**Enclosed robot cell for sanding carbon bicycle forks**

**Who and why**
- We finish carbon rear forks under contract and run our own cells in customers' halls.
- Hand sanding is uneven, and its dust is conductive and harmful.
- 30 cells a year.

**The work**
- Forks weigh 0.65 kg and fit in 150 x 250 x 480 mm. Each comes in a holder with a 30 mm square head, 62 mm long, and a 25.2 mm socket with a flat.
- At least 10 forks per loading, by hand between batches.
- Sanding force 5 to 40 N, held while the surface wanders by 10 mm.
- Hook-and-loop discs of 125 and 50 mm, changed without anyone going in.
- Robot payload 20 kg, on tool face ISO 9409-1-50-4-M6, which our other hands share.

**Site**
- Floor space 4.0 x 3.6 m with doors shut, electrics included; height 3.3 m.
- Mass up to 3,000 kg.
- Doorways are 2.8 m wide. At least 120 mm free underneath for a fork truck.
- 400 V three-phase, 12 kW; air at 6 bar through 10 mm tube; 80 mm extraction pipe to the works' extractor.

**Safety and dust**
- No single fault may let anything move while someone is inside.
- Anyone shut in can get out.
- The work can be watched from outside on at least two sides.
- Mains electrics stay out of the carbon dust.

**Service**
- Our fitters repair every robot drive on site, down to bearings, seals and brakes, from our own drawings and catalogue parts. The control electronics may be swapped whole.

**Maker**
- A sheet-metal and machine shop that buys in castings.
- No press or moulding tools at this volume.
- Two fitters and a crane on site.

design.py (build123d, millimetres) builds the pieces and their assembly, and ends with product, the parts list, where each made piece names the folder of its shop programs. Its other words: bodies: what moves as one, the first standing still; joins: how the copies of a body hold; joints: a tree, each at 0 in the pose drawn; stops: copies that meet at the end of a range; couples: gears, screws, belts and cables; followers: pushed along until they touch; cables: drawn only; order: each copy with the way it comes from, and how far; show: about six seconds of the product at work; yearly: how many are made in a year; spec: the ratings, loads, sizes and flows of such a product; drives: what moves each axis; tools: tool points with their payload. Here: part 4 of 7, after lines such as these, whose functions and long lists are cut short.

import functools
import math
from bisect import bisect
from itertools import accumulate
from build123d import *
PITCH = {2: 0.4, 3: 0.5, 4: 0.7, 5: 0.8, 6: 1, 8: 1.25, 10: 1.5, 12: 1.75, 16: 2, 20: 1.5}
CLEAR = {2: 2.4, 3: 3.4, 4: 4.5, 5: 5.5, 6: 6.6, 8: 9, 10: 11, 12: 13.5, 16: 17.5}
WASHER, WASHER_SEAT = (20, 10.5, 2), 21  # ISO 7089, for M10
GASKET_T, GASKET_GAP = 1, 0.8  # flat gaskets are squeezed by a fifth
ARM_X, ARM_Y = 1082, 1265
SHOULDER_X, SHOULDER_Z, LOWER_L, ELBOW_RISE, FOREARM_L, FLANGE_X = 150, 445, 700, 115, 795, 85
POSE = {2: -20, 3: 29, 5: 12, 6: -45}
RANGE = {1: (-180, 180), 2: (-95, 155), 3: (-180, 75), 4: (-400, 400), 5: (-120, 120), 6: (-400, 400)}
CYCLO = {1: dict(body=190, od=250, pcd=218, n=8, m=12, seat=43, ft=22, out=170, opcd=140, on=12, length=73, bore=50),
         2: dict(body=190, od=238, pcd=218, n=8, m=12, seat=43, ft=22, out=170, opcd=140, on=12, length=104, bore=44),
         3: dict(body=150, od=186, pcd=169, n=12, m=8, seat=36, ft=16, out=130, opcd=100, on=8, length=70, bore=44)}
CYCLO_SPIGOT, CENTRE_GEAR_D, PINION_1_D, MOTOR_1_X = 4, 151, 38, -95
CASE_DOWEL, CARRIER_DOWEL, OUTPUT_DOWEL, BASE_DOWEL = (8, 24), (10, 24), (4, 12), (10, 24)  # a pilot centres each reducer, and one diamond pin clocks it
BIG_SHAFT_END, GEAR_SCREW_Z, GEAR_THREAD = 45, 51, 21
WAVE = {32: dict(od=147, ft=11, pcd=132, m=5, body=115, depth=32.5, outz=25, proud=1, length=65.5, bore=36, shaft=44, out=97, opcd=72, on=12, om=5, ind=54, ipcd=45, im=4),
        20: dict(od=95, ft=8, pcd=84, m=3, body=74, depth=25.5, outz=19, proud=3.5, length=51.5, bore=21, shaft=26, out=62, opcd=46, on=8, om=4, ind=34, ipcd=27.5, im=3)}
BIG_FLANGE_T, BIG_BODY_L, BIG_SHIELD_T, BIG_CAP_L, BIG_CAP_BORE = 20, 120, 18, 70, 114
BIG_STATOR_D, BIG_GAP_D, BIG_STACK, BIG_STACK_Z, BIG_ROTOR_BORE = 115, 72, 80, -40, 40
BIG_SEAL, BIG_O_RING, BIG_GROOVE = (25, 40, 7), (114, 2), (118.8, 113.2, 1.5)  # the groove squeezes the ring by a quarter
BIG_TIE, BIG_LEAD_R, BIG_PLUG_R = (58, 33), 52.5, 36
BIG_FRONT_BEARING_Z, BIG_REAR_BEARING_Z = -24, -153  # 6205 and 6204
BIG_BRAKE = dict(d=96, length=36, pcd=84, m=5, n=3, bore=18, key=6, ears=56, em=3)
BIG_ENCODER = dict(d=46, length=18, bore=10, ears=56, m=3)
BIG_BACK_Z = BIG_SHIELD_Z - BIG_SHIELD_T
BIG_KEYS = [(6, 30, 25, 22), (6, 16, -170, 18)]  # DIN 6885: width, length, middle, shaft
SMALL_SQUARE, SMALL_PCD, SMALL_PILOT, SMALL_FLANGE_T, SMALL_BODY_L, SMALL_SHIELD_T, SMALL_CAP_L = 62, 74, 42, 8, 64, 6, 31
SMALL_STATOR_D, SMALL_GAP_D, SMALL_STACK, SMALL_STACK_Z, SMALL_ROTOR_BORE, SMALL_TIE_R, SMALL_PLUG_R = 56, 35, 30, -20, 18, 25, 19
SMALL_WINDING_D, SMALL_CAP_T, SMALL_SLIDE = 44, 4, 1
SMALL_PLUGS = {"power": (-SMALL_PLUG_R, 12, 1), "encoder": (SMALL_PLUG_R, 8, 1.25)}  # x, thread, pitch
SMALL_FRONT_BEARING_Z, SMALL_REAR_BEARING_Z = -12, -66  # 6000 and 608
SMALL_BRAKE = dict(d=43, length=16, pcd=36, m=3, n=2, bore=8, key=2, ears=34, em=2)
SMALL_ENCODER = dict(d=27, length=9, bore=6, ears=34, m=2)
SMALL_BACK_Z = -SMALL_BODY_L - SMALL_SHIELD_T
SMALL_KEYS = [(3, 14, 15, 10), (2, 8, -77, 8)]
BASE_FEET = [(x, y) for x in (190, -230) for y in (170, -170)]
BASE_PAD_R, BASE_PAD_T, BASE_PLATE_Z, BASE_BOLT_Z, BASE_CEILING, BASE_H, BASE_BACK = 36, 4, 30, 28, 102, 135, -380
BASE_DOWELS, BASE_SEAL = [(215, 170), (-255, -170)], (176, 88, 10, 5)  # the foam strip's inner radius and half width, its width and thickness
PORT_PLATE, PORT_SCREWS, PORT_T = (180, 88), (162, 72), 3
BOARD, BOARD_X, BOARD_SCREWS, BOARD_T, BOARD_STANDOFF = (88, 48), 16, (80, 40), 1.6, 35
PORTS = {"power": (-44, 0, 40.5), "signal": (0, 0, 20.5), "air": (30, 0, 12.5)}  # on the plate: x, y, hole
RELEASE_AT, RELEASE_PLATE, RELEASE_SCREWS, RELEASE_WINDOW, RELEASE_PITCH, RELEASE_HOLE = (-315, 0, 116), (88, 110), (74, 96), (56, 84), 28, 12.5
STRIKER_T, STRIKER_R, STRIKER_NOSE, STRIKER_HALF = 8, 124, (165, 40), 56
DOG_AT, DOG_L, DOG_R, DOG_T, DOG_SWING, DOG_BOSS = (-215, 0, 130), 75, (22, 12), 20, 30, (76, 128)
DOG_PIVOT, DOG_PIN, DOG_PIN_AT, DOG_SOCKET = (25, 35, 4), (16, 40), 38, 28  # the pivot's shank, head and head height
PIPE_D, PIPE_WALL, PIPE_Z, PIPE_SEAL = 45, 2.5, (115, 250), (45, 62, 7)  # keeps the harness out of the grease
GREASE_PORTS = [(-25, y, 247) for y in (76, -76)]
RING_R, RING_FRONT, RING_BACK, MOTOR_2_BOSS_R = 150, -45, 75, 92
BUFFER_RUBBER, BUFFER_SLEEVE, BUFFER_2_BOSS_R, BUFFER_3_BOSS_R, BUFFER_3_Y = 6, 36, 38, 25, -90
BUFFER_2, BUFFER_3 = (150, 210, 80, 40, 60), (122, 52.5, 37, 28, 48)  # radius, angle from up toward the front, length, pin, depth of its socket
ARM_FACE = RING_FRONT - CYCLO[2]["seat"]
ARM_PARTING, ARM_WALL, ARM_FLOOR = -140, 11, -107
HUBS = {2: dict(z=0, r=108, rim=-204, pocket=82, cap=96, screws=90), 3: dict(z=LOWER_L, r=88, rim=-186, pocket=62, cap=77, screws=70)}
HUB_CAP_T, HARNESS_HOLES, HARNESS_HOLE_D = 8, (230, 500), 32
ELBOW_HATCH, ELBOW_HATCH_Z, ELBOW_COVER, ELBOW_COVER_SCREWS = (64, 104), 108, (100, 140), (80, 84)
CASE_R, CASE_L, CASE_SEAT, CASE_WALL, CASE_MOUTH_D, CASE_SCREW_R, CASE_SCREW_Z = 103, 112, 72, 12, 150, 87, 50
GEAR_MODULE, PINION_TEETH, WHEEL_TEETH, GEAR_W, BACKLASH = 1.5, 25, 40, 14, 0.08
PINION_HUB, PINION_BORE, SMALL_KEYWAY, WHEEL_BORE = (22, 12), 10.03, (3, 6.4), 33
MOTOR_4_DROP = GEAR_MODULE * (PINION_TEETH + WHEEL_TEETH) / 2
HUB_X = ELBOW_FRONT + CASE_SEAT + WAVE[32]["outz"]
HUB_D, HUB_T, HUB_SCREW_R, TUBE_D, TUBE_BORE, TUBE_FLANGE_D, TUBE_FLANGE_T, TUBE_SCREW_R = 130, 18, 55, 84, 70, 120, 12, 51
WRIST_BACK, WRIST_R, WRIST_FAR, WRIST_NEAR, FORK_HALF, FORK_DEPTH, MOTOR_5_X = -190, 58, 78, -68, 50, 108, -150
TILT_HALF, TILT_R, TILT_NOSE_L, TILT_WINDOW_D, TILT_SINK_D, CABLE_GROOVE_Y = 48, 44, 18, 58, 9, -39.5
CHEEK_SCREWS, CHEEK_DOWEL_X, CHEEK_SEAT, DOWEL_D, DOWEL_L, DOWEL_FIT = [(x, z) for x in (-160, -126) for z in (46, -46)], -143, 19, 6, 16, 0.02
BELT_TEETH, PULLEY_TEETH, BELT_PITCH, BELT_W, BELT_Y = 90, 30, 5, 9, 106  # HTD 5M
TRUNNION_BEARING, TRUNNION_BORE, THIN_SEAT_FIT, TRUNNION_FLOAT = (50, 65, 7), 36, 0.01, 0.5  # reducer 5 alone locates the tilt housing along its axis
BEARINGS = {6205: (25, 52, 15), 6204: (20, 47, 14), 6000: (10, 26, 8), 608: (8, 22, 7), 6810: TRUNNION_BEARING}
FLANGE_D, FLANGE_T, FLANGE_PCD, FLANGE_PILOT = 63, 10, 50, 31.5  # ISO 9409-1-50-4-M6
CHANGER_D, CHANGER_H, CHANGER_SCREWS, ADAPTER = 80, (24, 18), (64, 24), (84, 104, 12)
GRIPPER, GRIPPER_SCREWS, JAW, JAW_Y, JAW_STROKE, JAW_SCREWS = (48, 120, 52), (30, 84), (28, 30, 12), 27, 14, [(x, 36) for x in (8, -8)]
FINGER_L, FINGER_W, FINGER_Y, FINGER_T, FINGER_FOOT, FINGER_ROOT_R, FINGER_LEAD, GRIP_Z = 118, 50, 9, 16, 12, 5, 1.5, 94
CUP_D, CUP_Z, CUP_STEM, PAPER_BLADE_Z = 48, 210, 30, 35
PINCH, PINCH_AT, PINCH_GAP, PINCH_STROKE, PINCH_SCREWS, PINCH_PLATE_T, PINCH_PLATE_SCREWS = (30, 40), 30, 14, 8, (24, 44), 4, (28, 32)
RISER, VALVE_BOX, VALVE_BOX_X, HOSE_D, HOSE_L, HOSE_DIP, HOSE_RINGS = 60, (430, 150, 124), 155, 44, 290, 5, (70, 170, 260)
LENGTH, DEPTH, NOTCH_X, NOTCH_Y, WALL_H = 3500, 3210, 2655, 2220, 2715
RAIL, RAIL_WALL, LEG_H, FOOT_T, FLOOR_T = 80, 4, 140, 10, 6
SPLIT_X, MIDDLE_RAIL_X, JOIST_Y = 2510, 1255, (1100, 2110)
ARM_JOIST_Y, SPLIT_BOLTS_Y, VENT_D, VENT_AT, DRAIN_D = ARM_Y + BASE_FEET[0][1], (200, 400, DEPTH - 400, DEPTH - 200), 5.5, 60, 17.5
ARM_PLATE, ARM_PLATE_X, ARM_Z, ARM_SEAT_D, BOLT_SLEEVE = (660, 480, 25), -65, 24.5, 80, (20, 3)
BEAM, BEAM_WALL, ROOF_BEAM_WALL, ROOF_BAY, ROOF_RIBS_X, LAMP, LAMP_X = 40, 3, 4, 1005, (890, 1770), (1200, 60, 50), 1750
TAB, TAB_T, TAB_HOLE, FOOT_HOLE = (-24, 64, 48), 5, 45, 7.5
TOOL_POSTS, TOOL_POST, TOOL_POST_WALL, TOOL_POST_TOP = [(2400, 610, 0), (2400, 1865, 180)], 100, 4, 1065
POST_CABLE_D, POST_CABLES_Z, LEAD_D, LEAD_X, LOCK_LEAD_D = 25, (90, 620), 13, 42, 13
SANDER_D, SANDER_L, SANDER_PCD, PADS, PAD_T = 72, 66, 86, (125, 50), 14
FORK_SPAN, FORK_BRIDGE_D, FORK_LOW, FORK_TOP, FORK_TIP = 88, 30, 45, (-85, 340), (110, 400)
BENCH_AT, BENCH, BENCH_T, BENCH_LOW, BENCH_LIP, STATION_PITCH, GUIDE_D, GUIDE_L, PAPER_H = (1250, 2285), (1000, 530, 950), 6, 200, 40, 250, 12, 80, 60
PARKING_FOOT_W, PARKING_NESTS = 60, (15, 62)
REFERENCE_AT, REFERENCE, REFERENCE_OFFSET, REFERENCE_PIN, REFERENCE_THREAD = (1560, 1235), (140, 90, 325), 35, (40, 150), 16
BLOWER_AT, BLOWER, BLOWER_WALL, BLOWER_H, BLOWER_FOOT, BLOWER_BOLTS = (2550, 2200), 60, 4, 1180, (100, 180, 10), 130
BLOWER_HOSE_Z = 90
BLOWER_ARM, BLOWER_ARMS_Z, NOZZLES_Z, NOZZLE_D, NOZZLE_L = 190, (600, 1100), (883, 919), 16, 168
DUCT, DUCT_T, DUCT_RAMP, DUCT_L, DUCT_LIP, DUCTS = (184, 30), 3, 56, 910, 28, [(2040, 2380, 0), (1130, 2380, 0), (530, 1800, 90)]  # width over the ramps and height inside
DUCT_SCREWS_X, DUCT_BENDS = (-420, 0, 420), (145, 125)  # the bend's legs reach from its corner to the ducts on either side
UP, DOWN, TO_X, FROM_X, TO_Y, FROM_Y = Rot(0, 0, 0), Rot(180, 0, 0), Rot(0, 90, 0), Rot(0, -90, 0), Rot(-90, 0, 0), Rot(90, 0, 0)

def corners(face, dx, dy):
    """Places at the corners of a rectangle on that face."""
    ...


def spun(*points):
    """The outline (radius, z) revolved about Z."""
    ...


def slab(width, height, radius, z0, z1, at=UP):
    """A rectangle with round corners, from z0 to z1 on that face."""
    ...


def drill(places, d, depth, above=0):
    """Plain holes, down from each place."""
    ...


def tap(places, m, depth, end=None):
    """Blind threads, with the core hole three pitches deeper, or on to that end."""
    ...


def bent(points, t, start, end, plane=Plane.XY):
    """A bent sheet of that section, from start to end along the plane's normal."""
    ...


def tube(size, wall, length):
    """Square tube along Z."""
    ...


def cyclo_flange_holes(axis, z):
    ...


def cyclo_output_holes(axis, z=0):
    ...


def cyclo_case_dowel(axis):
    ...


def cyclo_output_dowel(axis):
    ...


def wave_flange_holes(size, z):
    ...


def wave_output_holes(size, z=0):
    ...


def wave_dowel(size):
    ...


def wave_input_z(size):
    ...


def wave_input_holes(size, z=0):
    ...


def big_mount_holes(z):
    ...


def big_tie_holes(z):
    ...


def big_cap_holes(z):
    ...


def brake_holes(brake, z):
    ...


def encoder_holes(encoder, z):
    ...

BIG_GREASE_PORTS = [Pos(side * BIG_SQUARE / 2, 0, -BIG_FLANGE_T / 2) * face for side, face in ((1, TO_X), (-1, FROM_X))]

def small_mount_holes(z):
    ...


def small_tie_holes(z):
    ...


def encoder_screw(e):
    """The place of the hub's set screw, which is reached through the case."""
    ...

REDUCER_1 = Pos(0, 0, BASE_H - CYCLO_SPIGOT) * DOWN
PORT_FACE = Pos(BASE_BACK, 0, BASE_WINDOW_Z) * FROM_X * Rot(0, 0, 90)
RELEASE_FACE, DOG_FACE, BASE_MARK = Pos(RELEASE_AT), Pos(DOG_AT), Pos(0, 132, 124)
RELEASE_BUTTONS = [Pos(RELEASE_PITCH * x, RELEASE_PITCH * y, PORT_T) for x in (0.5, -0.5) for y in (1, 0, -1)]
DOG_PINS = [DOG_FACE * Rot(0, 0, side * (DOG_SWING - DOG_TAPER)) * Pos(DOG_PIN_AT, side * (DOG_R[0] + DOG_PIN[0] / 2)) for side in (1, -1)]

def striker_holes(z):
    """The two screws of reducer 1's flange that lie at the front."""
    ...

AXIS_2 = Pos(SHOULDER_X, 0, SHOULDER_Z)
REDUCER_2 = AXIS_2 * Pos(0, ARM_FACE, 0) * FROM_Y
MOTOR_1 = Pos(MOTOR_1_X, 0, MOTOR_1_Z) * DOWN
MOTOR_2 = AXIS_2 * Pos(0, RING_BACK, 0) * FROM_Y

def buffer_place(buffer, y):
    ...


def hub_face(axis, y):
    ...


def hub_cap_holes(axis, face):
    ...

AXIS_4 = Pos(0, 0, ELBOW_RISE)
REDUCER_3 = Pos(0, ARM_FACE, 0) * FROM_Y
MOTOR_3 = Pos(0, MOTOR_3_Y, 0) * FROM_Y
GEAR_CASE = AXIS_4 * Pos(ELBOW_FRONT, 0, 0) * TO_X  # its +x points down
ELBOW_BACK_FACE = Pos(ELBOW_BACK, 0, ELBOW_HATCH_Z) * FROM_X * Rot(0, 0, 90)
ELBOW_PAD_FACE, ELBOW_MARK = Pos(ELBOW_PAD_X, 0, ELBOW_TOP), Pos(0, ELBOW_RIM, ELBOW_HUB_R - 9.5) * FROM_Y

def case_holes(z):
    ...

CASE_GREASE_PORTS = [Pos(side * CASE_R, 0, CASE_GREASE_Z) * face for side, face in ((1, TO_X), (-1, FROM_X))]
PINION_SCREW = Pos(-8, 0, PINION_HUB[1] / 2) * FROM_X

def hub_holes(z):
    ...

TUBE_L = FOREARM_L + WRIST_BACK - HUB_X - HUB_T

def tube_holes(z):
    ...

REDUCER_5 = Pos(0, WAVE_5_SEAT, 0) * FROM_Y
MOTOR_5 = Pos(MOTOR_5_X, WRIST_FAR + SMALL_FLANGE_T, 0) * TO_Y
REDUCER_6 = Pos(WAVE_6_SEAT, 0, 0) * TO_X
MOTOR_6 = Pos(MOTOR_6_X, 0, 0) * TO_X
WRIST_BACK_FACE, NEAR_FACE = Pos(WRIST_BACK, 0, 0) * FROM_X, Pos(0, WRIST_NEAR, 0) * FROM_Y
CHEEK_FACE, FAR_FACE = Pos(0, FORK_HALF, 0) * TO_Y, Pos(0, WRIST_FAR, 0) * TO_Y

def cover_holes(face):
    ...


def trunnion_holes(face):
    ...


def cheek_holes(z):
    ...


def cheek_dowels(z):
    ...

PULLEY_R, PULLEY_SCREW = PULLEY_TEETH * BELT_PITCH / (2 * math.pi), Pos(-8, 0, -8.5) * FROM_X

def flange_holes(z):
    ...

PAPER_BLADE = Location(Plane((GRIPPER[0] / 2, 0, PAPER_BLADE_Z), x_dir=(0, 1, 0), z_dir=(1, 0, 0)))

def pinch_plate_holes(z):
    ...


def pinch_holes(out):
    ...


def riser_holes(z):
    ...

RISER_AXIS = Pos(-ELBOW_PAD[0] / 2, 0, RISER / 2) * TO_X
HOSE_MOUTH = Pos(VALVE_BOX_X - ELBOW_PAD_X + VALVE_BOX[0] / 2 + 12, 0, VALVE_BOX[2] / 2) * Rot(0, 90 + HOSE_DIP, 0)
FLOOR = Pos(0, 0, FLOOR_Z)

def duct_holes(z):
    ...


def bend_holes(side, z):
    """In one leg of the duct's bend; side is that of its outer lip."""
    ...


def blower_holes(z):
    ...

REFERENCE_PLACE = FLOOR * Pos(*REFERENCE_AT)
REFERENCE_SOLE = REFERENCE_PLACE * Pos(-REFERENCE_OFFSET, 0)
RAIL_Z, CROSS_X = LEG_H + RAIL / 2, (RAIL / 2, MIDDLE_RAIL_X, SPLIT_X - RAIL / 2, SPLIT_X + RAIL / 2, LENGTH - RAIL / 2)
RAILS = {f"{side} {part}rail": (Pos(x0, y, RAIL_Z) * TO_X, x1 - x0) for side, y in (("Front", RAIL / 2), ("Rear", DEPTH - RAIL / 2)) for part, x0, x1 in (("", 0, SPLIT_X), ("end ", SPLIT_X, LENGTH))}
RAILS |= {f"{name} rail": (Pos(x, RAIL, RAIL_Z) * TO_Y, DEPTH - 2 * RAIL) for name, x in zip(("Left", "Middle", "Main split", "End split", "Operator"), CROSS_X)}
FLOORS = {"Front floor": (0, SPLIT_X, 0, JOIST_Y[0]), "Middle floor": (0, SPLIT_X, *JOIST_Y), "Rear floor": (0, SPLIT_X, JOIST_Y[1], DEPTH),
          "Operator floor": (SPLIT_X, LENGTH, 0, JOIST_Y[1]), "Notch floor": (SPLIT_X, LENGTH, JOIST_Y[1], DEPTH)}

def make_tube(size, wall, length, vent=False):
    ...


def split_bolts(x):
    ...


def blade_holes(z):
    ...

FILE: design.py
def make_blower_foot(width=BLOWER_FOOT[0]):
    with BuildPart() as foot:
        add(slab(width, BLOWER_FOOT[1], 8, 0, BLOWER_FOOT[2]))
        drill(blower_holes(BLOWER_FOOT[2]), FOOT_HOLE, BLOWER_FOOT[2])
    return foot.part


def make_parking_foot():
    return make_blower_foot(PARKING_FOOT_W)


def make_reference_leg():
    return make_tube(BEAM, BEAM_WALL, REFERENCE[2] - BLOWER_FOOT[2], True)


def make_reference_plate():
    with BuildPart() as top:
        add(slab(*REFERENCE[:2], 8, 0, BENCH_T))
        drill([Pos(REFERENCE_OFFSET, 0, BENCH_T)], CLEAR[8], BENCH_T)
    return top.part


def make_reference_pin():
    """The arm's hands are measured in on its tip."""
    d, high = REFERENCE_PIN
    with BuildPart() as pin:
        add(spun((0, 0), (d / 2 - 1, 0), (d / 2, 1), (d / 2, high - 20), (1, high), (0, high)))
        tap([DOWN], 8, REFERENCE_THREAD)
    return pin.part


BLOWER_NOZZLES = [Pos(-BLOWER / 2, 0, z - BLOWER_FOOT[2]) * FROM_X for z in NOZZLES_Z]
BLOWER_INLET = Pos(-BLOWER / 2, 0, BLOWER_HOSE_Z) * FROM_X


def make_blower_post():
    with BuildPart() as post:
        add(tube(BLOWER, BLOWER_WALL, BLOWER_H))
        drill(BLOWER_NOZZLES, 8, BLOWER_WALL)
        drill([BLOWER_INLET], POST_CABLE_D, BLOWER_WALL)
    return post.part


def make_blower_arm():
    return make_tube(BLOWER, BLOWER_WALL, BLOWER_ARM)


def make_nozzle_base():
    with BuildPart() as base:
        add(spun((2.5, -7), (4, -7), (4, 0), (NOZZLE_D / 2 + 1, 0), (NOZZLE_D / 2 + 1, 12), (NOZZLE_D / 2 - 2, 24), (2.5, 24)))
    return base.part


def make_nozzle_hose():
    """Ball-and-socket segments."""
    with BuildPart() as hose:
        add(spun((2.5, NOZZLE_L), (2.5, 0), *[(NOZZLE_D / 2 - 2.5 * (1 - k % 2), 7 * k) for k in range(NOZZLE_L // 7 + 1)]))
    return hose.part


def make_nozzle_tip():
    with BuildPart() as tip:
        add(spun((2.5, 0), (NOZZLE_D / 2, 0), (NOZZLE_D / 2, 10), (3, 32), (1.5, 32)))
    return tip.part


def duct_length(start, end):
    """Its sides are ramped against tripping."""
    half, high = DUCT[0] / 2, DUCT[1]
    lip, top = half + DUCT_LIP, half - DUCT_RAMP
    return bent([(-lip, 0), (-half, 0), (-top, high), (top, high), (half, 0), (lip, 0)], DUCT_T, start, end, Plane.YZ)


def make_floor_duct():
    with BuildPart() as duct:
        add(duct_length(-DUCT_L / 2, DUCT_L / 2))
        drill(duct_holes(DUCT_T), CLEAR[6], DUCT_T)
    return duct.part


def make_duct_bend(side):
    """One mitred leg, along x from the bend's corner."""
    with BuildPart() as bend:
        add(duct_length(-DUCT[0], DUCT_BENDS[side < 0]))
        split(bisect_by=Plane((0, 0, 0), z_dir=(1, side, 0)))
        drill(bend_holes(side, DUCT_T), CLEAR[6], DUCT_T)
    return bend.part
# ---------------------------------------------------------------- where each copy goes, and in which order
places, pieces, bodies, joins, joints, stops, couples, drives, order = {}, {}, {"cell": []}, [], [], [], [], [], []
WHITE, BLACK = "#f4f4f2 paint", "#26272a paint"
STANDARDS = {"Cap screw": "ISO4762", "Button screw": "ISO7380", "Set screw": "ISO4026"}
DC01, S235, AL, AL_SHEET, IRON, A356, C45 = "steel DC01", "mild steel S235", "aluminium 6061-T6", "aluminium 5052-H32", "cast iron", "aluminium A356", "steel C45"


def made(material, finish, *names):
    for name in names:
        pieces[name] = {"folder": name.lower().replace(" ", "_"), "material": material, "finish": finish}


def bought(name, what, material, finish, grams, threads=(), **more):
    pieces[name] = {"bought": what, "material": material, "finish": finish, "grams": grams, **({"threads": list(threads)} if threads else {}), **more}


def threads(at, m, depth, male=False, pitch=None):
    return [{"male": male, "d": m, "pitch": pitch or PITCH[m], "from": spot(p), "to": spot(p * Pos(0, 0, -depth))} for p in at]


def spot(place):
    return [round(v, 3) + 0.0 for v in place.position]


def way(place, local=(0, 0, 1)):
    return [round(v, 5) + 0.0 for v in (place * Pos(*local)).position - place.position]


def copy(piece, place, body="cell"):
    places.setdefault(piece, []).append(place)
    bodies.setdefault(body, []).append(f"{piece}-{len(places[piece])}")
    return bodies[body][-1]


def step(steps, copies, toward, travel):
    steps.append({"put": list(copies), "from": list(toward), "travel": travel})


def fit(steps, piece, place, body="cell", side=(0, 0, 1), travel=100):
    """One copy, which comes in from that side of its own place."""
    step(steps, [name := copy(piece, place, body)], way(place, side), travel)
    return name

def weld(steps, piece, place, *others, toward=(0, 0, 1), body="cell", travel=60):
    """One copy, which comes in that way and is welded to the others."""
    step(steps, [name := copy(piece, place, body)], toward, travel)
    joins.extend([name, other, "weld"] for other in others)
    return name


def screws(steps, m, length, at, body="cell", kind="Cap screw", via=None, singly=False, locked=False, sunk=0):
    """Screws that all go in the same way; via is the move that brings them before their holes."""
    name = f"{kind} M{m}x{length}" + ", thread lock" * locked
    if kind in STANDARDS:
        pieces[name] = {"bought": f"{STANDARDS[kind]} M{m}x{length}"}
    for lot in [[p] for p in at] if singly else [at]:
        steps.append({"put": [copy(name, p, body) for p in lot], "path": [way(at[0], (0, 0, length + sunk + 2)), *[via] * bool(via)]})


def nuts(steps, m, at, body="cell"):
    pieces[f"Nut M{m}"] = {"bought": f"ISO4032 M{m}"}
    step(steps, [copy(f"Nut M{m}", p, body) for p in at], way(at[0]), 2 * m + 2)


def clinch_nuts(steps, m, at, sheet):
    """Each place lies on the face that the nut is pressed into."""
    pieces[f"Clinch nut M{m}"] = {"bought": f"CLINCH M{m}"}
    step(steps, names := [copy(f"Clinch nut M{m}", p) for p in at], way(at[0]), 10)
    joins.extend([name, sheet, "press"] for name in names)


def dowels(steps, size, at, host, body="cell", travel=0, out=None):
    """Each place lies on the joint's face; the dowel comes in from above it, and half of it, or that much, stays above."""
    name = "Dowel {}x{}".format(*size)
    pieces[name] = {"bought": "ISO2338 {}x{}".format(*size)}
    step(steps, names := [copy(name, p * Pos(0, 0, (out or size[1] / 2) - size[1]), body) for p in at], way(at[0]), travel or size[1] + 4)
    joins.extend([name, host, "press"] for name in names)
    return names


def diamond_pin(steps, size, place, host, body="cell", side=(0, 0, 1), travel=20):
    """The place lies on the host's face, with its X along the line to the pilot or the other pin."""
    joins.append([fit(steps, "Diamond pin {}x{}".format(*size), place, body, side, travel), host, "press"])


def gasket(steps, name, face, body="cell"):
    """Gives the face that the cover then lies on."""
    fit(steps, name, face * Pos(0, 0, (GASKET_GAP - GASKET_T) / 2), body, travel=50)
    return face * Pos(0, 0, GASKET_GAP)


def grease_plugs(steps, ports, body):
    for port in ports:
        fit(steps, "Grease plug", port, body, travel=15)


def group(steps, name, inner, toward=None, travel=300):
    steps.append({"group": name, "steps": inner})
    if toward:
        step(steps, ["@" + name], toward, travel)


def hinge(name, on, place, span=None, **more):
    joints.append({"name": name, "type": "hinge", "on": on, "moves": more.pop("moves", name), "at": spot(place), "axis": way(place), **({"range": list(span)} if span else {}), **more})


def panel_part(steps, name, place, wall, deep=25):
    fit(steps, name, place, travel=deep)
    fit(steps, name + " nut", place * Pos(0, 0, -wall) * DOWN, travel=deep)


def bought_panel_part(name, what, finish, grams, hole, deep, material="brass"):
    bought(name, what, material, finish, grams, threads([UP], hole - 0.5, deep, True, 1))
    bought(name + " nut", what, material, finish, 5, threads([Pos(0, 0, 4)], hole - 0.5, 4, False, 1))


# ---- the arm
made(IRON, WHITE, "Base", "Turret")
made(A356, WHITE, "Lower arm", "Elbow housing")
made(AL, WHITE, "Shoulder cap", "Elbow cap", "Gear case", "Forearm tube", "Wrist housing", "Wrist cheek", "Belt cover", "Side cover", "Tilt housing", "Large motor flange", "Large motor shield", "Large motor cap",
     "Small motor housing", "Small motor shield", "Small motor cap")
made("aluminium 6063-T6", WHITE, "Large motor housing")
made(AL_SHEET, WHITE, "Connector plate", "Release plate", "Elbow cover")
made("rubber NBR", "black rubber", "Connector gasket", "Release gasket", "Elbow gasket", "Wrist gasket")
made(S235, "blackened steel", "Striker", "Stop dog")
made(C45, "blackened steel", "Large motor shaft", "Small motor shaft", "Forearm hub", "Trunnion", "Drive hub", "Tool flange")
made("alloy steel 42CrMo4", "blackened steel", "Roll pinion", "Roll wheel")
made("stainless steel 304", "stainless steel", "Centre pipe", "Cable liner")
made("FR4", "green", "Brake board")
for axis, ratio, torque, grams in ((1, 147, 980, (5900, 13300, 290)), (2, 156, 1600, (6400, 15100, 600)), (3, 121, 750, (3000, 6300, 600))):
    what = f"cycloidal reducer{', hollow, with centre gear' * (axis == 1)}, {ratio} to 1, {torque} N m, with its output seal, O-rings and angular contact main bearings"
    bought(f"Reducer {axis} case", what, "alloy steel", WHITE, grams[0])
    bought(f"Reducer {axis} carrier", what, "alloy steel", "bright steel", grams[1], threads(cyclo_output_holes(axis), 10, 22))
    bought(f"Reducer {axis} input gear", what, "alloy steel", "bright steel", grams[2])
for axis, size, ratio, torque, grams in ((4, 32, 50, 76, (3060, 900, 400)), (5, 20, 100, 40, (938, 276, 120)), (6, 20, 50, 25, (938, 276, 120))):
    what, w = f"strain wave reducer, hollow unit {size}, {ratio} to 1, {torque} N m, bore {WAVE[size]['bore']}, with crossed roller bearing", WAVE[size]
    bought(f"Reducer {axis} housing", what, "alloy steel", "grey steel", grams[0])
    bought(f"Reducer {axis} output", what, "bearing steel", "bright steel", grams[1], threads(wave_output_holes(size), w["om"], 2 * w["om"]))
    bought(f"Reducer {axis} input shaft", what, "alloy steel", "bright steel", grams[2], threads(wave_input_holes(size), w["im"], 1.6 * w["im"]))
for size, kit, brake, holding, encoder, grams in (("Large", "115 x 80, 400 V, 13 N m at 9 A, 39 N m peak at 27 A", BIG_BRAKE, 16, BIG_ENCODER, (3900, 1600, 1350, 220, 60, 15)),
                                                  ("Small", "56 x 30, 400 V, potted winding, 1.2 N m at 1.5 A, 3.6 N m peak at 4.5 A", SMALL_BRAKE, 1.5, SMALL_ENCODER, (340, 140, 130, 18, 12, 4))):
    bought(f"{size} stator", f"frameless servo motor {kit}", "laminated silicon steel", "copper", grams[0])
    bought(f"{size} rotor", f"frameless servo motor {kit}", "steel with magnets", "nickel", grams[1])
    bought(f"{size} brake body", f"spring-applied brake {holding} N m, 24 V", "mild steel S235", "zinc steel", grams[2], threads(encoder_holes(brake, -brake["length"]), brake["em"], 2.5 * brake["em"]))
    bought(f"{size} brake rotor", f"spring-applied brake {holding} N m, 24 V", "steel hub with linings", "black linings", grams[3])
    bought(f"{size} encoder case", f"absolute multiturn encoder kit {encoder['d']}, 20 bit", "PA6", "black plastic", grams[4])
    bought(f"{size} encoder hub", f"absolute multiturn encoder kit {encoder['d']}, 20 bit", "aluminium", "aluminium", grams[5], threads([encoder_screw(encoder)], 3, 3))
bought("Large motor plug", "keyed hybrid motor socket M23 with plug, IP67, 630 V 30 A, with brake and screened encoder poles, neck M20 x 1.5", "brass", "nickel", 89, threads([UP], 20, 6.5, True))
for name, what, grams, (_, m, pitch) in zip(("Small motor plug", "Small encoder plug"), ("keyed motor socket M12, M-coded, with angled plug, IP67, 630 V 8 A, five poles and earth", "keyed signal socket M8 with angled plug, IP67, four poles, 30 V"),
                                            (22, 6), SMALL_PLUGS.values()):
    bought(name, what, "brass", "nickel", grams, threads([UP], m, SMALL_CAP_T, True, pitch))
for m, length, grams in ((5, 140, 23), (3, 95, 5.5)):
    bought(f"Tie screw M{m}x{length}", f"motor tie screw M{m}, {length} long, socket head, 8.8", "steel", "blackened steel", grams, threads([UP], m, length, True))
for kind in BEARINGS:
    for race in ("inner", "outer"):
        pieces[f"Bearing {kind} {race} ring"] = {"bought": f"BEARING {kind}"}
for race, grams in (("inner", 20), ("outer", 32)):
    bought(f"Bearing 6810 {race} ring", "thin section bearing 50 x 65 x 7, radial, sealed, clearance C3, 6.1 kN", "bearing steel", "bright steel", grams)
for width, length, *_ in BIG_KEYS + SMALL_KEYS:
    bought(f"Key {width}x{length}", f"parallel key DIN 6885 A {width} x {width} x {length}", C45, "bright steel", round(width * width * length * 0.0075, 1))
bought("Motor seal", "rotary shaft seal 25 x 40 x 7, type A", "rubber NBR", "black rubber", 8)
bought("Pipe seal", "rotary shaft seal 45 x 62 x 7, type A", "rubber NBR", "black rubber", 16)
bought("Liner seal", "rotary shaft seal 32 x 42 x 7, type A", "rubber NBR", "black rubber", 7)
bought("Base seal", "self-adhesive foam sealing strip 10 x 5, closed cell, 1.6 m", "foam", "black rubber", 10)
for size, grams in ((OUTPUT_DOWEL, 1), (CASE_DOWEL, 8), (CARRIER_DOWEL, 12)):
    bought("Diamond pin {}x{}".format(*size), "diamond locating pin {} x {}, hardened and ground".format(*size), "alloy steel", "bright steel", grams)
bought("Dog pivot", "headed pin 25 x 48.5, hardened and ground", "alloy steel", "blackened steel", 215)
pieces["Washer M10"] = {"bought": "ISO7089 M10"}
pieces["Motor O-ring"] = {"bought": "ORING {}x{}".format(*BIG_O_RING)}
bought("Forearm seal", "rotary shaft seal 130 x 150 x 10, type A", "rubber NBR", "black rubber", 70)
for name, buffer in (("Shoulder buffer", BUFFER_2), ("Elbow buffer", BUFFER_3)):
    bought(name, f"stop pin {buffer[3]} x {buffer[2] + buffer[4]}, hardened 42CrMo4, with polyurethane sleeve", "alloy steel", "#a08a30 plastic", round(0.0063 * buffer[3] ** 2 * (buffer[2] + buffer[4])) + 15)
bought("Harness grommet", "rubber membrane grommet 32, bore 20", "rubber", "black rubber", 8)
bought("Pipe bush", "rubber dust bush 40, bore 20", "rubber", "black rubber", 14)
bought("Trunnion bush", "rubber edge bush 36, bore 28", "rubber", "black rubber", 10)
bought("Harness bush", "rubber edge bush 32, bore 26", "rubber", "black rubber", 6)
bought("Motor pulley", "timing pulley HTD 5M, 30 teeth, 9 mm belt, bore 10, keyway", "aluminium", "aluminium", 60, threads([PULLEY_SCREW * Pos(0, 0, 3)], 3, 6))
bought("Reducer pulley", "timing pulley HTD 5M, 30 teeth, 9 mm belt, without flanges, bore 21, six holes", "aluminium", "aluminium", 45)
bought("Timing belt", "timing belt HTD 5M, 5 mm pitch, 9 wide, endless, 450 long, 90 teeth", "rubber", "black rubber", 14, flexible=True)
bought("Board standoff", f"hexagon standoff M3 x {BOARD_STANDOFF}, male and female", "brass", "nickel", 7, threads([UP], 3, PORT_T, True) + threads([Pos(0, 0, BOARD_STANDOFF)], 3, 8))
for port, what, finish, grams in (("power", "keyed circular motor connector M40, IP67, 630 V, nine poles of 30 A, nine of 8 A and earth", "nickel", 260), ("signal", "keyed circular signal connector M20, 26 poles, 5 A", "nickel", 60),
                                  ("air", "bulkhead push-in fitting 8 mm", "nickel", 20)):
    bought_panel_part(f"Base {port} port", what, finish, grams, PORTS[port][2], 14)
bought_panel_part("Release button", "push button 12 mm with guard collar, IP67, 24 V 2 A, normally open", "nickel", 14, RELEASE_HOLE, 14)

pieces["Grease plug"] = {"bought": "ISO4026 M8x8"}
pieces["Dowel"] = {"bought": f"ISO2338 {DOWEL_D}x{DOWEL_L}"}
made(AL_SHEET, "aluminium", "Pinch plate")
what = f"compact pneumatic clamp cylinder, bore 16, {PINCH_STROKE} mm stroke, spring return, with pad, 100 N at 6 bar"
bought("Pinch clamp", what, "aluminium", "aluminium", 80, threads(pinch_holes(0), 5, 6.5))
bought("Pinch rod", what, "steel", "bright steel", 20)
made(AL, "aluminium", "Gripper adapter", "Finger")
made(AL, BLACK, "Riser")
what = "pneumatic tool changer with locking balls, ISO 9409-1-50-4-M6, 20 kg"
bought("Changer master", what, "aluminium", "#3c3d3e paint", 420)
bought("Changer plate", what, "aluminium", "aluminium", 230, threads(corners(Pos(0, 0, CHANGER_H[1]), *CHANGER_SCREWS), 6, 14))
what = f"parallel gripper with pneumatic cylinder, centring by rack and pinion, with safety spring and two jaw sensors, {JAW_STROKE} mm a jaw, 400 N at 6 bar"
bought("Gripper body", what, "aluminium", "#3c3d3e paint", 900, threads(corners(DOWN, *GRIPPER_SCREWS), 5, 12))
bought("Gripper jaw", what, "alloy steel", "bright steel", 170, threads([Pos(x, y, GRIPPER[2] + JAW[2]) for x, y in JAW_SCREWS], 5, 10))
bought("Vacuum head", f"vacuum gripper with ejector and a {CUP_D} mm cup on a sprung stem, 6 bar", "aluminium", "aluminium", 900,
       threads(corners(DOWN, *GRIPPER_SCREWS), 5, 12) + threads([PAPER_BLADE * p for p in blade_holes(0)], 6, 11) + threads(pinch_plate_holes(0), 5, 8))
what = "forearm dress pack with hose retractor, 24 V gripper valves and ribbed hose"
bought("Valve box", what, "PA6", "#3c3d3e plastic", 3200)
bought("Dress hose", what, "PA6", "#2c2c2e plastic", 300)
bought("Fork", "carbon rear fork with its holder, the workpiece", "carbon fibre", "white paint", 650, prop=True)

BASE = FLOOR * Pos(ARM_X, ARM_Y, ARM_Z)
LOWER = BASE * AXIS_2 * Rot(0, POSE[2], 0)
ELBOW = LOWER * Pos(0, 0, LOWER_L) * Rot(0, POSE[3], 0)
WRIST = ELBOW * AXIS_4 * Pos(FOREARM_L, 0, 0)
TILT = WRIST * Rot(0, POSE[5], 0)
TOOL = TILT * Pos(FLANGE_X, 0, 0) * TO_X * Rot(0, 0, POSE[6])
FRONT, BACK = (0, 0, 1), (0, 0, -1)


def bearing(steps, kind, place, still, turning, side, housing, journal, travel=60):
    inner, outer = copy(f"Bearing {kind} inner ring", place, turning), copy(f"Bearing {kind} outer ring", place, still)
    step(steps, [inner, outer], way(place, side), travel)
    joins.extend([[inner, journal, "press"], [outer, housing, "press"]])


def key(steps, spec, place, body, shaft):
    width, length, middle, d = spec
    joins.append([fit(steps, f"Key {width}x{length}", place * Pos(d / 2 - 0.6 * width, 0, middle), body, (1, 0, 0), 15), shaft, "press"])


def brake_and_encoder(steps, size, b, e, back, still, turning, lengths):
    names = [copy(f"{size} brake body", back, still), copy(f"{size} brake rotor", back, turning)]
    step(steps, names, way(back, BACK), 80)
    screws(steps, b["m"], lengths[0], [back * p for p in brake_holes(b, -b["length"])], still)
    back = back * Pos(0, 0, -b["length"])
    names = [copy(f"{size} encoder case", back, still), copy(f"{size} encoder hub", back, turning)]
    step(steps, names, way(back, BACK), 40)
    screws(steps, e["m"], lengths[1], [back * p for p in encoder_holes(e, -2)], still)
    screws(steps, 3, 3, [face := back * encoder_screw(e)], turning, "Set screw", way(face, (0, 0, e["d"])), locked=True)


def large_motor(axis, at, still):
    """Gives its steps, its stator and rotor, and the reducer's input gear."""
    steps, spindle, turning = [], [], f"motor {axis} rotor"
    flange, housing = fit(steps, "Large motor flange", at, still), fit(steps, "Large motor housing", at, still, BACK, 40)
    stator = fit(steps, "Large stator", at * Pos(0, 0, BIG_STACK_Z), still, BACK, 140)
    shaft, rotor = fit(spindle, "Large motor shaft", at, turning), fit(spindle, "Large rotor", at * Pos(0, 0, BIG_STACK_Z), turning, BACK, 180)
    bearing(steps, 6205, at * Pos(0, 0, BIG_FRONT_BEARING_Z), still, turning, BACK, flange, shaft, 150)
    group(steps, f"spindle {axis}", spindle, way(at, BACK), 200)
    shield = copy("Large motor shield", at, still)
    bearing(steps, 6204, at * Pos(0, 0, BIG_REAR_BEARING_Z), still, turning, BACK, shield, shaft, 80)
    step(steps, [shield], way(at, BACK), 90)
    screws(steps, 5, 140, [at * p for p in big_tie_holes(BIG_BACK_Z + 9)], still, "Tie screw")
    key(steps, BIG_KEYS[1], at, turning, shaft)
    brake_and_encoder(steps, "Large", BIG_BRAKE, BIG_ENCODER, at * Pos(0, 0, BIG_BACK_Z), still, turning, (45, 8))
    fit(steps, "Large motor cap", at, still, BACK, 80)
    screws(steps, 5, 50, [at * p for p in big_cap_holes(BIG_BACK_Z - 40)], still)
    fit(steps, "Large motor plug", at * Pos(-BIG_PLUG_R, 0, BIG_BACK_Z - BIG_CAP_L) * DOWN, still, travel=15)
    grease_plugs(steps, [at * p for p in BIG_GREASE_PORTS], still)
    seal = fit(steps, "Motor seal", at * Pos(0, 0, 3) * DOWN, still, BACK, 60)
    key(steps, BIG_KEYS[0], at, turning, shaft)
    gear = fit(steps, f"Reducer {axis} input gear", at, turning, travel=60)
    screws(steps, 6, 25, [at * Pos(0, 0, GEAR_SCREW_Z)], turning, locked=True)
    fit(steps, "Motor O-ring", at * Pos(0, 0, -BIG_GROOVE[2] / 2), still, travel=130)
    joins.extend([[stator, housing, "press"], [rotor, shaft, "glue"], [seal, flange, "press"]])
    hinge(turning, still, at)
    return steps, [stator, rotor], gear


def small_motor(axis, at, still):
    steps, spindle, turning = [], [], f"motor {axis} rotor"
    housing, stator = fit(steps, "Small motor housing", at, still), fit(steps, "Small stator", at * Pos(0, 0, SMALL_STACK_Z), still, BACK, 70)
    shaft, rotor = fit(spindle, "Small motor shaft", at, turning), fit(spindle, "Small rotor", at * Pos(0, 0, SMALL_STACK_Z), turning, BACK, 90)
    bearing(steps, 6000, at * Pos(0, 0, SMALL_FRONT_BEARING_Z), still, turning, BACK, housing, shaft, 80)
    group(steps, f"spindle {axis}", spindle, way(at, BACK), 100)
    shield = copy("Small motor shield", at, still)
    bearing(steps, 608, at * Pos(0, 0, SMALL_REAR_BEARING_Z), still, turning, BACK, shield, shaft, 45)
    step(steps, [shield], way(at, BACK), 45)
    key(steps, SMALL_KEYS[1], at, turning, shaft)
    brake_and_encoder(steps, "Small", SMALL_BRAKE, SMALL_ENCODER, at * Pos(0, 0, SMALL_BACK_Z), still, turning, (20, 6))
    fit(steps, "Small motor cap", at, still, BACK, 40)
    screws(steps, 3, 95, [at * p for p in small_tie_holes(SMALL_BACK_Z - SMALL_CAP_L)], still, "Tie screw")
    for name, (x, *_) in zip(("Small motor plug", "Small encoder plug"), SMALL_PLUGS.values()):
        fit(steps, name, at * Pos(x, 0, SMALL_BACK_Z - SMALL_CAP_L) * DOWN, still, travel=10)
    key(steps, SMALL_KEYS[0], at, turning, shaft)
    joins.extend([[stator, housing, "glue"], [rotor, shaft, "glue"]])
    hinge(turning, still, at)
    return steps, [stator, rotor]


def axis_of(axis, on, moves, place, by, rated, peak, speed):
    hinge(f"axis {axis}", on, place, [v - POSE.get(axis, 0) for v in RANGE[axis]], moves=moves)
    drives.append({"joint": f"axis {axis}", "by": by, "rated": rated, "peak": peak, "speed": speed, "brake": True})


def cyclo_joint(steps, axis, at, housing, case_body, carrier_body):
    c, turned = CYCLO[axis], LOWER * hub_face(axis, ARM_FACE) if axis in HUBS else at
    diamond_pin(steps, CASE_DOWEL, at * cyclo_case_dowel(axis), housing, case_body)
    step(steps, names := [copy(f"Reducer {axis} case", at, case_body), copy(f"Reducer {axis} carrier", turned, carrier_body)], way(at), 130)
    holes = cyclo_flange_holes(axis, c["ft"] - c["seat"])
    screws(steps, c["m"], 40 if c["m"] == 12 else 30, [at * p for p in (holes[1:-1] if axis == 1 else holes)], case_body)
    if axis == 1:
        fit(steps, "Striker", face := at * Pos(0, 0, c["ft"] - c["seat"]), case_body, travel=40)
        screws(steps, 12, 50, [face * p for p in striker_holes(STRIKER_T)], case_body)
    return names[1]


def hub_screws(axis):
    """Class 12.9 screws on hardened washers clamp the lower arm to a carrier; a diamond pin clocks it."""
    seats = [LOWER * hub_face(axis, ARM_FLOOR + 1) * p for p in cyclo_output_holes(axis)]
    diamond_pin(arm, CARRIER_DOWEL, LOWER * hub_face(axis, ARM_FACE) * cyclo_output_dowel(axis) * DOWN, "Lower arm-1", "lower arm", BACK, 40)
    step(arm, [copy("Washer M10", p, "lower arm") for p in seats], way(seats[0]), 10)
    screws(arm, 10, 40, [p * Pos(0, 0, WASHER[2]) for p in seats], "lower arm")


def large_drive(steps, axis, at, still, carrier, ratio):
    motor, by, gear = large_motor(axis, at, still)
    group(steps, f"motor {axis}", motor, way(at, BACK), 130)
    screws(steps, 8, 35, [at * p for p in big_mount_holes(-BIG_FLANGE_T)], still)
    couples.append({"follows": f"motor {axis} rotor", "drive": f"axis {axis}", "ratio": ratio, "between": [gear, carrier], "unit": True})
    return by


def wave_unit(steps, axis, at, still, output, turning, travel=80):
    names = [copy(f"Reducer {axis} housing", at, still), copy(f"Reducer {axis} output", at, output), copy(f"Reducer {axis} input shaft", at, turning)]
    step(steps, names, way(at), travel)
    return [names[2], names[1]]


def hand_on(steps, face, body, unit):
    """Screws a gripper and a changer plate to an adapter, whose outer face this is; gives the adapter."""
    back = face * Pos(0, 0, -ADAPTER[2])
    adapter = fit(steps, "Gripper adapter", back, body)
    step(steps, unit, way(face), 20)
    screws(steps, 5, 16, corners(back * Pos(0, 0, 6) * DOWN, *GRIPPER_SCREWS), body)
    fit(steps, "Changer plate", back * Pos(0, 0, -CHANGER_H[1]), body, BACK, 20)
    screws(steps, 6, 25, corners(face, *CHANGER_SCREWS), body)
    return adapter


# The ranges are the arm's own. In the cell the controller's safety-rated zones keep it off floor, walls and stations, and the dress hose allows axes 4 and 6 less
arm = []
# axes 1 and 2: the turret is built upside down, and the base goes on it
fit(arm, "Turret", BASE, "turret")
carrier = cyclo_joint(arm, 1, BASE * REDUCER_1, "Turret-1", "turret", "cell")
grease_plugs(arm, [BASE * Pos(p) for p in GREASE_PORTS], "turret")
joins.append([fit(arm, "Centre pipe", BASE, "turret", BACK, 160), "Turret-1", "press"])
joins.append([fit(arm, "Pipe bush", BASE * Pos(0, 0, PIPE_Z[1] + 4), "turret", travel=30), "Turret-1", "glue"])
foot = []
fit(foot, "Base", BASE)
joins.append([fit(foot, "Pipe seal", BASE * Pos(0, 0, BASE_H - CYCLO_SPIGOT) * DOWN, side=BACK, travel=20), "Base-1", "press"])
pins = dowels(foot, DOG_PIN, [BASE * p for p in DOG_PINS], "Base-1", out=DOG_PIN[1] - DOG_SOCKET)
dog = fit(foot, "Stop dog", BASE * DOG_FACE, "stop dog", travel=20)
joins.append([fit(foot, "Dog pivot", BASE * DOG_FACE, travel=60), "Base-1", "glue"])
hinge("stop dog", "cell", BASE * DOG_FACE, (-DOG_SWING, DOG_SWING))
stops += [{"joint": "stop dog", "at": side * DOG_SWING, "between": [dog, pin]} for side, pin in zip((1, -1), pins)]
followers = [{"joint": "stop dog", "between": [dog, "Striker-1"], "pushed": True}]
diamond_pin(foot, CARRIER_DOWEL, BASE * REDUCER_1 * cyclo_output_dowel(1) * DOWN, "Base-1")
group(arm, "base", foot, BACK, 100)
screws(arm, 10, 45, [BASE * REDUCER_1 * p for p in cyclo_output_holes(1, 26)])
axis_of(1, "cell", "turret", BASE, large_drive(arm, 1, BASE * MOTOR_1, "turret", carrier, 147), 980, 2450, 175)
ports, PORT = [], gasket(arm, "Connector gasket", BASE * PORT_FACE)
BEHIND = PORT * Pos(BOARD_X, 0) * DOWN
fit(ports, "Connector plate", PORT)
for port, (x, y, _) in PORTS.items():
    panel_part(ports, f"Base {port} port", PORT * Pos(x, y, PORT_T), PORT_T)
step(ports, [copy("Board standoff", p) for p in corners(BEHIND, *BOARD_SCREWS)], way(PORT, BACK), 10)
fit(ports, "Brake board", BEHIND * Pos(0, 0, BOARD_STANDOFF), travel=30)
screws(ports, 3, 8, corners(BEHIND * Pos(0, 0, BOARD_STANDOFF + BOARD_T), *BOARD_SCREWS))
group(arm, "connector plate", ports, way(PORT), 80)
screws(arm, 5, 12, corners(PORT * Pos(0, 0, PORT_T), *PORT_SCREWS))
buttons, RELEASE = [], gasket(arm, "Release gasket", BASE * RELEASE_FACE)
fit(buttons, "Release plate", RELEASE)
for place in RELEASE_BUTTONS:
    panel_part(buttons, "Release button", RELEASE * place, PORT_T)
group(arm, "release plate", buttons, FRONT, 40)
screws(arm, 5, 12, corners(RELEASE * Pos(0, 0, PORT_T), *RELEASE_SCREWS))
carrier = cyclo_joint(arm, 2, BASE * REDUCER_2, "Turret-1", "turret", "lower arm")
axis_of(2, "turret", "lower arm", LOWER * TO_Y, large_drive(arm, 2, BASE * MOTOR_2, "turret", carrier, -156), 1500, 3750, 175)
joins.append([fit(arm, "Shoulder buffer", BASE * AXIS_2 * buffer_place(BUFFER_2, RING_FRONT), "turret", travel=70), "Turret-1", "glue"])
fit(arm, "Lower arm", LOWER, "lower arm", (0, -1, 0), 120)
hub_screws(2)
# axis 3
elbow = []
fit(elbow, "Elbow housing", ELBOW, "elbow")
carrier = cyclo_joint(elbow, 3, ELBOW * REDUCER_3, "Elbow housing-1", "elbow", "lower arm")
axis_of(3, "lower arm", "elbow", ELBOW * TO_Y, large_drive(elbow, 3, ELBOW * MOTOR_3, "elbow", carrier, 121), 700, 1750, 175)
joins.append([fit(elbow, "Elbow buffer", ELBOW * buffer_place(BUFFER_3, BUFFER_3_Y), "elbow", travel=60), "Elbow housing-1", "glue"])
for z in HARNESS_HOLES:
    joins.append([fit(arm, "Harness bush", LOWER * Pos(0, ARM_FACE - 10, z) * TO_Y, "lower arm", travel=30), "Lower arm-1", "glue"])
group(arm, "elbow", elbow, (0, 1, 0), 150)
hub_screws(3)
for axis, name in ((2, "Shoulder cap"), (3, "Elbow cap")):
    fit(arm, name, face := LOWER * hub_face(axis, HUBS[axis]["rim"]), "lower arm", travel=30)
    screws(arm, 5, 12, hub_cap_holes(axis, face * Pos(0, 0, 5)), "lower arm", "Button screw")
# axis 4
roll, unit, CASE = [], [], ELBOW * GEAR_CASE
REDUCER_4, MOTOR_4, HUB = CASE * Pos(0, 0, CASE_SEAT), CASE * Pos(MOTOR_4_DROP, 0), ELBOW * AXIS_4 * Pos(HUB_X, 0, 0) * TO_X
fit(roll, "Gear case", CASE, "elbow")
joins.append([fit(roll, "Liner seal", CASE, "elbow", BACK, 20), "Gear case-1", "press"])
grease_plugs(roll, [CASE * p for p in CASE_GREASE_PORTS], "elbow")
between = wave_unit(unit, 4, REDUCER_4, "elbow", "forearm", "roll input")
fit(unit, "Roll wheel", WHEEL := REDUCER_4 * Pos(0, 0, wave_input_z(32) - GEAR_W), "roll input", BACK, 30)
screws(unit, 4, 20, [REDUCER_4 * p for p in wave_input_holes(32, GEAR_W)], "roll input", locked=True)
group(roll, "reducer 4", unit, way(CASE), 130)
screws(roll, 5, 20, [REDUCER_4 * p for p in wave_flange_holes(32, WAVE[32]["ft"])], "elbow")
motor, by = small_motor(4, MOTOR_4, "elbow")
fit(motor, "Roll pinion", PINION := WHEEL * Pos(MOTOR_4_DROP, 0, -PINION_HUB[1]), "motor 4 rotor", travel=30)
screws(motor, 3, 3, [PINION * PINION_SCREW], "motor 4 rotor", "Set screw", sunk=3, locked=True)
group(roll, "motor 4", motor, way(CASE, BACK), 50)
screws(roll, 4, 16, [MOTOR_4 * p for p in small_mount_holes(-SMALL_FLANGE_T)], "elbow")
fit(roll, "Forearm hub", HUB, "forearm", travel=40)
screws(roll, 5, 16, [REDUCER_4 * p for p in wave_output_holes(32, 8)], "forearm")
joins.append([fit(roll, "Cable liner", HUB, "forearm", travel=125), "Forearm hub-1", "glue"])
joins.append([fit(roll, "Forearm seal", CASE * Pos(0, 0, CASE_L - 10), "elbow", travel=30), "Gear case-1", "press"])
group(arm, "gear case", roll, way(CASE), 150)
screws(arm, 8, 65, [CASE * p for p in case_holes(CASE_SCREW_Z)], "elbow")
TUBE = HUB * Pos(0, 0, HUB_T)
fit(arm, "Forearm tube", TUBE, "forearm", travel=40)
screws(arm, 6, 25, [TUBE * p for p in hub_holes(12)], "forearm", singly=True)
axis_of(4, "elbow", "forearm", CASE, by, 65, 170, 360)
hinge("roll input", "elbow", CASE)
couples += [{"follows": "roll input", "drive": "axis 4", "ratio": -50, "between": between, "unit": True},
            {"follows": "motor 4 rotor", "drive": "roll input", "ratio": -WHEEL_TEETH / PINION_TEETH, "between": ["Roll pinion-1", "Roll wheel-1"]}]
# axes 5 and 6 are built on the cheek, which then closes the wrist's fork
wrist, cheek, unit, WAVE_5, WAVE_6 = [], [], [], TILT * REDUCER_5, TILT * REDUCER_6
fit(cheek, "Wrist cheek", WRIST, "forearm")
names = [copy("Reducer 5 housing", WRIST * REDUCER_5, "forearm"), copy("Reducer 5 output", WAVE_5, "tilt"), copy("Reducer 5 input shaft", WRIST * REDUCER_5, "pitch input")]
step(cheek, names, (0, 1, 0), 60)
screws(cheek, 3, 16, [WRIST * REDUCER_5 * p * DOWN for p in wave_flange_holes(20, 0)], "forearm")
tilt = []
diamond_pin(tilt, OUTPUT_DOWEL, WAVE_5 * wave_dowel(20) * DOWN, fit(tilt, "Tilt housing", TILT, "tilt"), "tilt")
group(cheek, "tilt housing", tilt, (0, -1, 0), 30)
screws(cheek, 4, 16, [WAVE_5 * p for p in wave_output_holes(20, 10)], "tilt")
motor, by = small_motor(6, TILT * MOTOR_6, "tilt")
group(cheek, "motor 6", motor, way(WAVE_6, BACK), 100)
screws(cheek, 4, 16, [TILT * MOTOR_6 * p for p in small_mount_holes(-SMALL_FLANGE_T)], "tilt")
between = wave_unit(unit, 6, WAVE_6, "tilt", "flange", "motor 6 rotor")
fit(unit, "Drive hub", WAVE_6 * Pos(0, 0, wave_input_z(20)), "motor 6 rotor", BACK, 30)
screws(unit, 3, 8, [WAVE_6 * p for p in wave_input_holes(20, 4)], "motor 6 rotor", locked=True)
group(cheek, "reducer 6", unit, way(WAVE_6), 70)
screws(cheek, 3, 14, [WAVE_6 * p for p in wave_flange_holes(20, WAVE[20]["ft"])], "tilt")
fit(cheek, "Tool flange", TOOL * Pos(0, 0, -FLANGE_T), "flange", travel=20)
diamond_pin(cheek, OUTPUT_DOWEL, WAVE_6 * wave_dowel(20) * DOWN, "Tool flange-1", "flange", BACK)
screws(cheek, 4, 12, [WAVE_6 * p for p in wave_output_holes(20, 5)], "flange")
axis_of(6, "tilt", "flange", TOOL, by, 25, 56, 500)
couples.append({"follows": "motor 6 rotor", "drive": "axis 6", "ratio": -50, "between": between, "unit": True})
fit(wrist, "Wrist housing", WRIST, "forearm")
for place in cheek_dowels(-DOWEL_L / 2):
    joins.append([fit(wrist, "Dowel", WRIST * place, "forearm", travel=20), "Wrist housing-1", "press"])
group(wrist, "cheek", cheek, (0, 1, 0), 130)
screws(wrist, 6, 30, [WRIST * p for p in cheek_holes(CHEEK_SEAT)], "forearm")
trunnion = copy("Trunnion", WRIST * NEAR_FACE, "forearm")
bearing(wrist, 6810, TILT * Pos(0, TRUNNION_BEARING[2] - TILT_HALF, 0) * FROM_Y, "tilt", "forearm", FRONT, "Tilt housing-1", trunnion, 45)
step(wrist, [trunnion], (0, -1, 0), 45)
screws(wrist, 4, 12, trunnion_holes(WRIST * NEAR_FACE * Pos(0, 0, 5)), "forearm")
joins.append([fit(wrist, "Trunnion bush", WRIST * NEAR_FACE * Pos(0, 0, 5), "forearm", travel=40), trunnion, "glue"])
motor, by = small_motor(5, WRIST * MOTOR_5, "forearm")
fit(motor, "Motor pulley", PULLEY := WRIST * Pos(MOTOR_5_X, BELT_Y, 0) * TO_Y, "motor 5 rotor", travel=30)
screws(motor, 3, 3, [PULLEY * PULLEY_SCREW], "motor 5 rotor", "Set screw", sunk=3, locked=True)
group(wrist, "motor 5", motor, (0, 1, 0), 130)
screws(wrist, 4, 16, [WRIST * MOTOR_5 * p * DOWN for p in small_mount_holes(0)], "forearm")
fit(wrist, "Reducer pulley", WRIST * Pos(0, BELT_Y, 0) * TO_Y, "pitch input", travel=30)
screws(wrist, 3, 12, [WRIST * REDUCER_5 * p for p in wave_input_holes(20, 8.5)], "pitch input", locked=True)
wrist.append({"put": [copy("Timing belt", PULLEY, "forearm")], "in_place": "wound"})
axis_of(5, "forearm", "tilt", WRIST * TO_Y, by, 40, 82, 360)
hinge("pitch input", "forearm", WRIST * TO_Y)
couples += [{"follows": "pitch input", "drive": "axis 5", "ratio": -100, "between": [names[2], names[1]], "unit": True},
            {"follows": "motor 5 rotor", "drive": "pitch input", "between": ["Motor pulley-1", "Reducer pulley-1"], "belt": "Timing belt-1"}]
group(arm, "wrist", wrist, way(CASE), 40)
screws(arm, 8, 25, [TUBE * p for p in tube_holes(TUBE_L - TUBE_FLANGE_T)], "forearm", singly=True)
# covers, once the harness is drawn in
for name, face in (("Belt cover", WRIST * FAR_FACE), ("Side cover", WRIST * NEAR_FACE)):
    fit(arm, name, face := gasket(arm, "Wrist gasket", face, "forearm"), "forearm", travel=50)
    screws(arm, 4, 20, cover_holes(face * Pos(0, 0, 12)), "forearm")
fit(arm, "Elbow cover", face := gasket(arm, "Elbow gasket", ELBOW * ELBOW_BACK_FACE, "elbow"), "elbow", travel=20)
screws(arm, 5, 12, corners(face * Pos(0, 0, 3), *ELBOW_COVER_SCREWS), "elbow", "Button screw")
arm.append({"put": [copy("Harness grommet", face * Pos(0, 0, 3), "elbow")], "in_place": "opened"})
PAD = ELBOW * ELBOW_PAD_FACE
BOX = PAD * Pos(0, 0, RISER)
fit(arm, "Riser", PAD * RISER_AXIS, "elbow", (-1, 0, 0), 20)
step(arm, [copy("Valve box", BOX, "elbow"), copy("Dress hose", BOX * HOSE_MOUTH, "elbow")], way(BOX), 20)
screws(arm, 6, 80, [BOX * p for p in riser_holes(8)], "elbow")
# hand
hand, GRIP = [], TOOL * Pos(0, 0, sum(CHANGER_H) + ADAPTER[2])
JAWS = {"jaw": GRIP, "other jaw": GRIP * Rot(0, 0, 180)}
FINGER = Pos(0, 0, GRIPPER[2] + JAW[2])
fit(arm, "Changer master", TOOL, "flange", travel=20)
screws(arm, 6, 25, [TOOL * p for p in flange_holes(CHANGER_H[0] - 7)], "flange")
hand_on(hand, GRIP, "flange", [copy("Gripper body", GRIP, "flange"), *(copy("Gripper jaw", at, body) for body, at in JAWS.items())])
for k, (body, at) in enumerate(JAWS.items(), 1):
    fit(hand, "Finger", at * FINGER, body, (0, 1, 0), 40)
    screws(hand, 5, 20, [at * FINGER * Pos(x, y, FINGER_FOOT) for x, y in JAW_SCREWS], body)
    joints.append({"name": body, "type": "slide", "on": "flange", "moves": body, "at": spot(at * FINGER), "axis": way(at, (0, 1, 0)), "range": [0, JAW_STROKE]})
    if k == 1:
        held = fit(hand, "Fork", GRIP * FINGER * Pos(0, 0, GRIP_Z) * Rot(0, 180, 0) * Pos(0, -FORK_TOP[0], -FORK_LOW - FORK_TOP[1]), "flange", (0, -1, 0), 20)
    stops += [{"joint": body, "at": 0, "between": [f"Finger-{k}", held]}, {"joint": body, "at": JAW_STROKE, "between": [f"Gripper jaw-{k}", "Gripper body-1"]}]
drives.append({"joint": "jaw", "by": ["Gripper body-1", "Gripper jaw-1"], "rated": 400, "peak": 400, "speed": 100})
couples.append({"follows": "other jaw", "drive": "jaw", "ratio": 1, "between": ["Gripper jaw-2", "Gripper jaw-1"], "unit": True})
group(arm, "hand", hand, way(TOOL), 30)

# ---- skid: two weldments, MIG welded, bolted together on site
made(S235, BLACK, *RAILS, *FLOORS, "Joist", "End joist", "Bolt sleeve", "Leg", "Foot plate", "Arm plate", "Post pad")
made(DC01, BLACK, "Floor duct", "Rear duct bend", "Left duct bend")
end_module = []
for steps, part, crosses, joist, joists, floors in ((order, "", ("Left", "Middle", "Main split"), "Joist", [(0, ARM_JOIST_Y), *((k, y) for k in (0, 1) for y in JOIST_Y)], list(FLOORS)[:3]),
                                                    (end_module, "end ", ("End split", "Operator"), "End joist", [(0, y) for y in JOIST_Y], list(FLOORS)[3:])):
    front = weld(steps, f"Front {part}rail", RAILS[f"Front {part}rail"][0])
    rails = [weld(steps, f"{name} rail", RAILS[f"{name} rail"][0], front) for name in crosses]
    rear = weld(steps, f"Rear {part}rail", RAILS[f"Rear {part}rail"][0], *rails, toward=(0, 1, 0))
    xs = [RAILS[f"{name} rail"][0].position.X for name in crosses]
    inner, side = (0, -1) if part else (2, 1)
    for place in split_bolts(xs[inner] + RAIL / 2):
        weld(steps, "Bolt sleeve", place, rails[inner], toward=(side, 0, 0), travel=RAIL + 5)
    under = [(y, weld(steps, joist, Pos(xs[k] + RAIL / 2, y, RAIL_Z) * TO_X, *rails[k:k + 2])) for k, y in joists]
    for x, rail in zip(xs, rails):
        for y, above in zip((RAIL / 2, *JOIST_Y, DEPTH - RAIL / 2), (front, rail, rail, rear)):
            weld(steps, "Foot plate", Pos(x, y), weld(steps, "Leg", Pos(x, y, FOOT_T), above, toward=(0, 0, -1)), toward=(0, 0, -1))
    for name in floors:
        weld(steps, name, FLOOR, *rails, *(beam for y, beam in [*under, (0, front), (DEPTH, rear)] if FLOORS[name][2] <= y <= FLOORS[name][3]))
weld(order, "Arm plate", FLOOR * Pos(ARM_X, ARM_Y), "Middle floor-1", "Front floor-1")
POST_PLACES = [FLOOR * Pos(x, y) * Rot(0, 0, turn) for x, y, turn in TOOL_POSTS]
for at, floor in zip(POST_PLACES, ("Front floor-1", "Middle floor-1")):
    weld(order, "Post pad", at, floor)
group(order, "end module", end_module, (1, 0, 0), 100)
screws(order, 12, 180, split_bolts(SPLIT_X + RAIL))
nuts(order, 12, [p * DOWN for p in split_bolts(SPLIT_X - RAIL)])
steps, top = [], REFERENCE_PLACE * Pos(0, 0, REFERENCE[2])
weld(steps, "Reference plate", top, weld(steps, "Reference leg", REFERENCE_SOLE * Pos(0, 0, BLOWER_FOOT[2]), weld(steps, "Parking foot", REFERENCE_SOLE)))
fit(steps, "Reference pin", top * Pos(REFERENCE_OFFSET, 0, BENCH_T), travel=10)
screws(steps, 8, 20, [top * Pos(REFERENCE_OFFSET, 0) * DOWN])
group(order, "reference stand", steps, (0, 0, 1), 60)
screws(order, 6, 16, [REFERENCE_SOLE * p for p in blower_holes(BLOWER_FOOT[2])])
dowels(order, BASE_DOWEL, [BASE * Pos(BASE_DOWELS[0])], "Arm plate-1")
diamond_pin(order, BASE_DOWEL, BASE * Location(Plane(BASE_DOWELS[1], Vector(BASE_DOWELS[0]) - Vector(BASE_DOWELS[1]), (0, 0, 1))), "Arm plate-1")
joins.append([fit(order, "Base seal", FLOOR * Pos(ARM_X, ARM_Y, ARM_PLATE[2]), travel=10), "Arm plate-1", "glue"])
group(order, "arm", arm, (0, 0, 1), 200)
screws(order, 16, 50, [BASE * Pos(x, y, BASE_BOLT_Z) for x, y in BASE_FEET], singly=True)

# ---- dust tank, racks, paper changer, blow-off stand
made(S235, "#9c9d9e paint", "Foot tab", "Tank leg", "Tank outlet", "Rack post", "Rack side rail", "Rack cross rail", "Peg bar", "Bench leg", "Bench long rail", "Bench short rail", "Bench top", "Parking foot", "Parking leg", "Parking plate",
     "Reference leg")
made(S235, WHITE, "Blower foot", "Blower post", "Blower arm", "Reference plate")
made(AL, "aluminium", "Reference pin")
made(DC01, "#b4b5b5 paint", "Tank shell", "Tank end")
made("acetal (POM)", "#dfe5f2 plastic", "Peg")
made("stainless steel 304", "stainless steel", "Guide rod", "Peel blade")
for d, grams in zip(PADS, (350, 56)):
    bought(f"Paper stack {d}", f"stack of hook-and-loop abrasive discs {d} mm", "paper", "#8a8b8c paint", grams, prop=True)
bought("Post grommet", f"rubber grommet {POST_CABLE_D}, bore 20", "rubber", "black rubber", 4)
bought("Earth lug", "earth ring terminal M6 for 6 mm2, with captive toothed lock washer", "copper", "tin", 4)
what = "jointed blow-off hose 1/4 inch with M8 connector and round nozzle"
bought("Nozzle base", what, "acetal (POM)", "#f09a30 plastic", 5, threads([UP], 8, 7, True))
bought("Nozzle hose", what, "acetal (POM)", "#4646d8 plastic", 22)
bought("Nozzle tip", what, "acetal (POM)", "#f09a30 plastic", 3)


def legs(steps, piece, at, tabs):
    return [weld(steps, piece, at * Pos(p.position) * Pos(0, 0, TAB_T), weld(steps, "Foot tab", at * p)) for p in tabs]
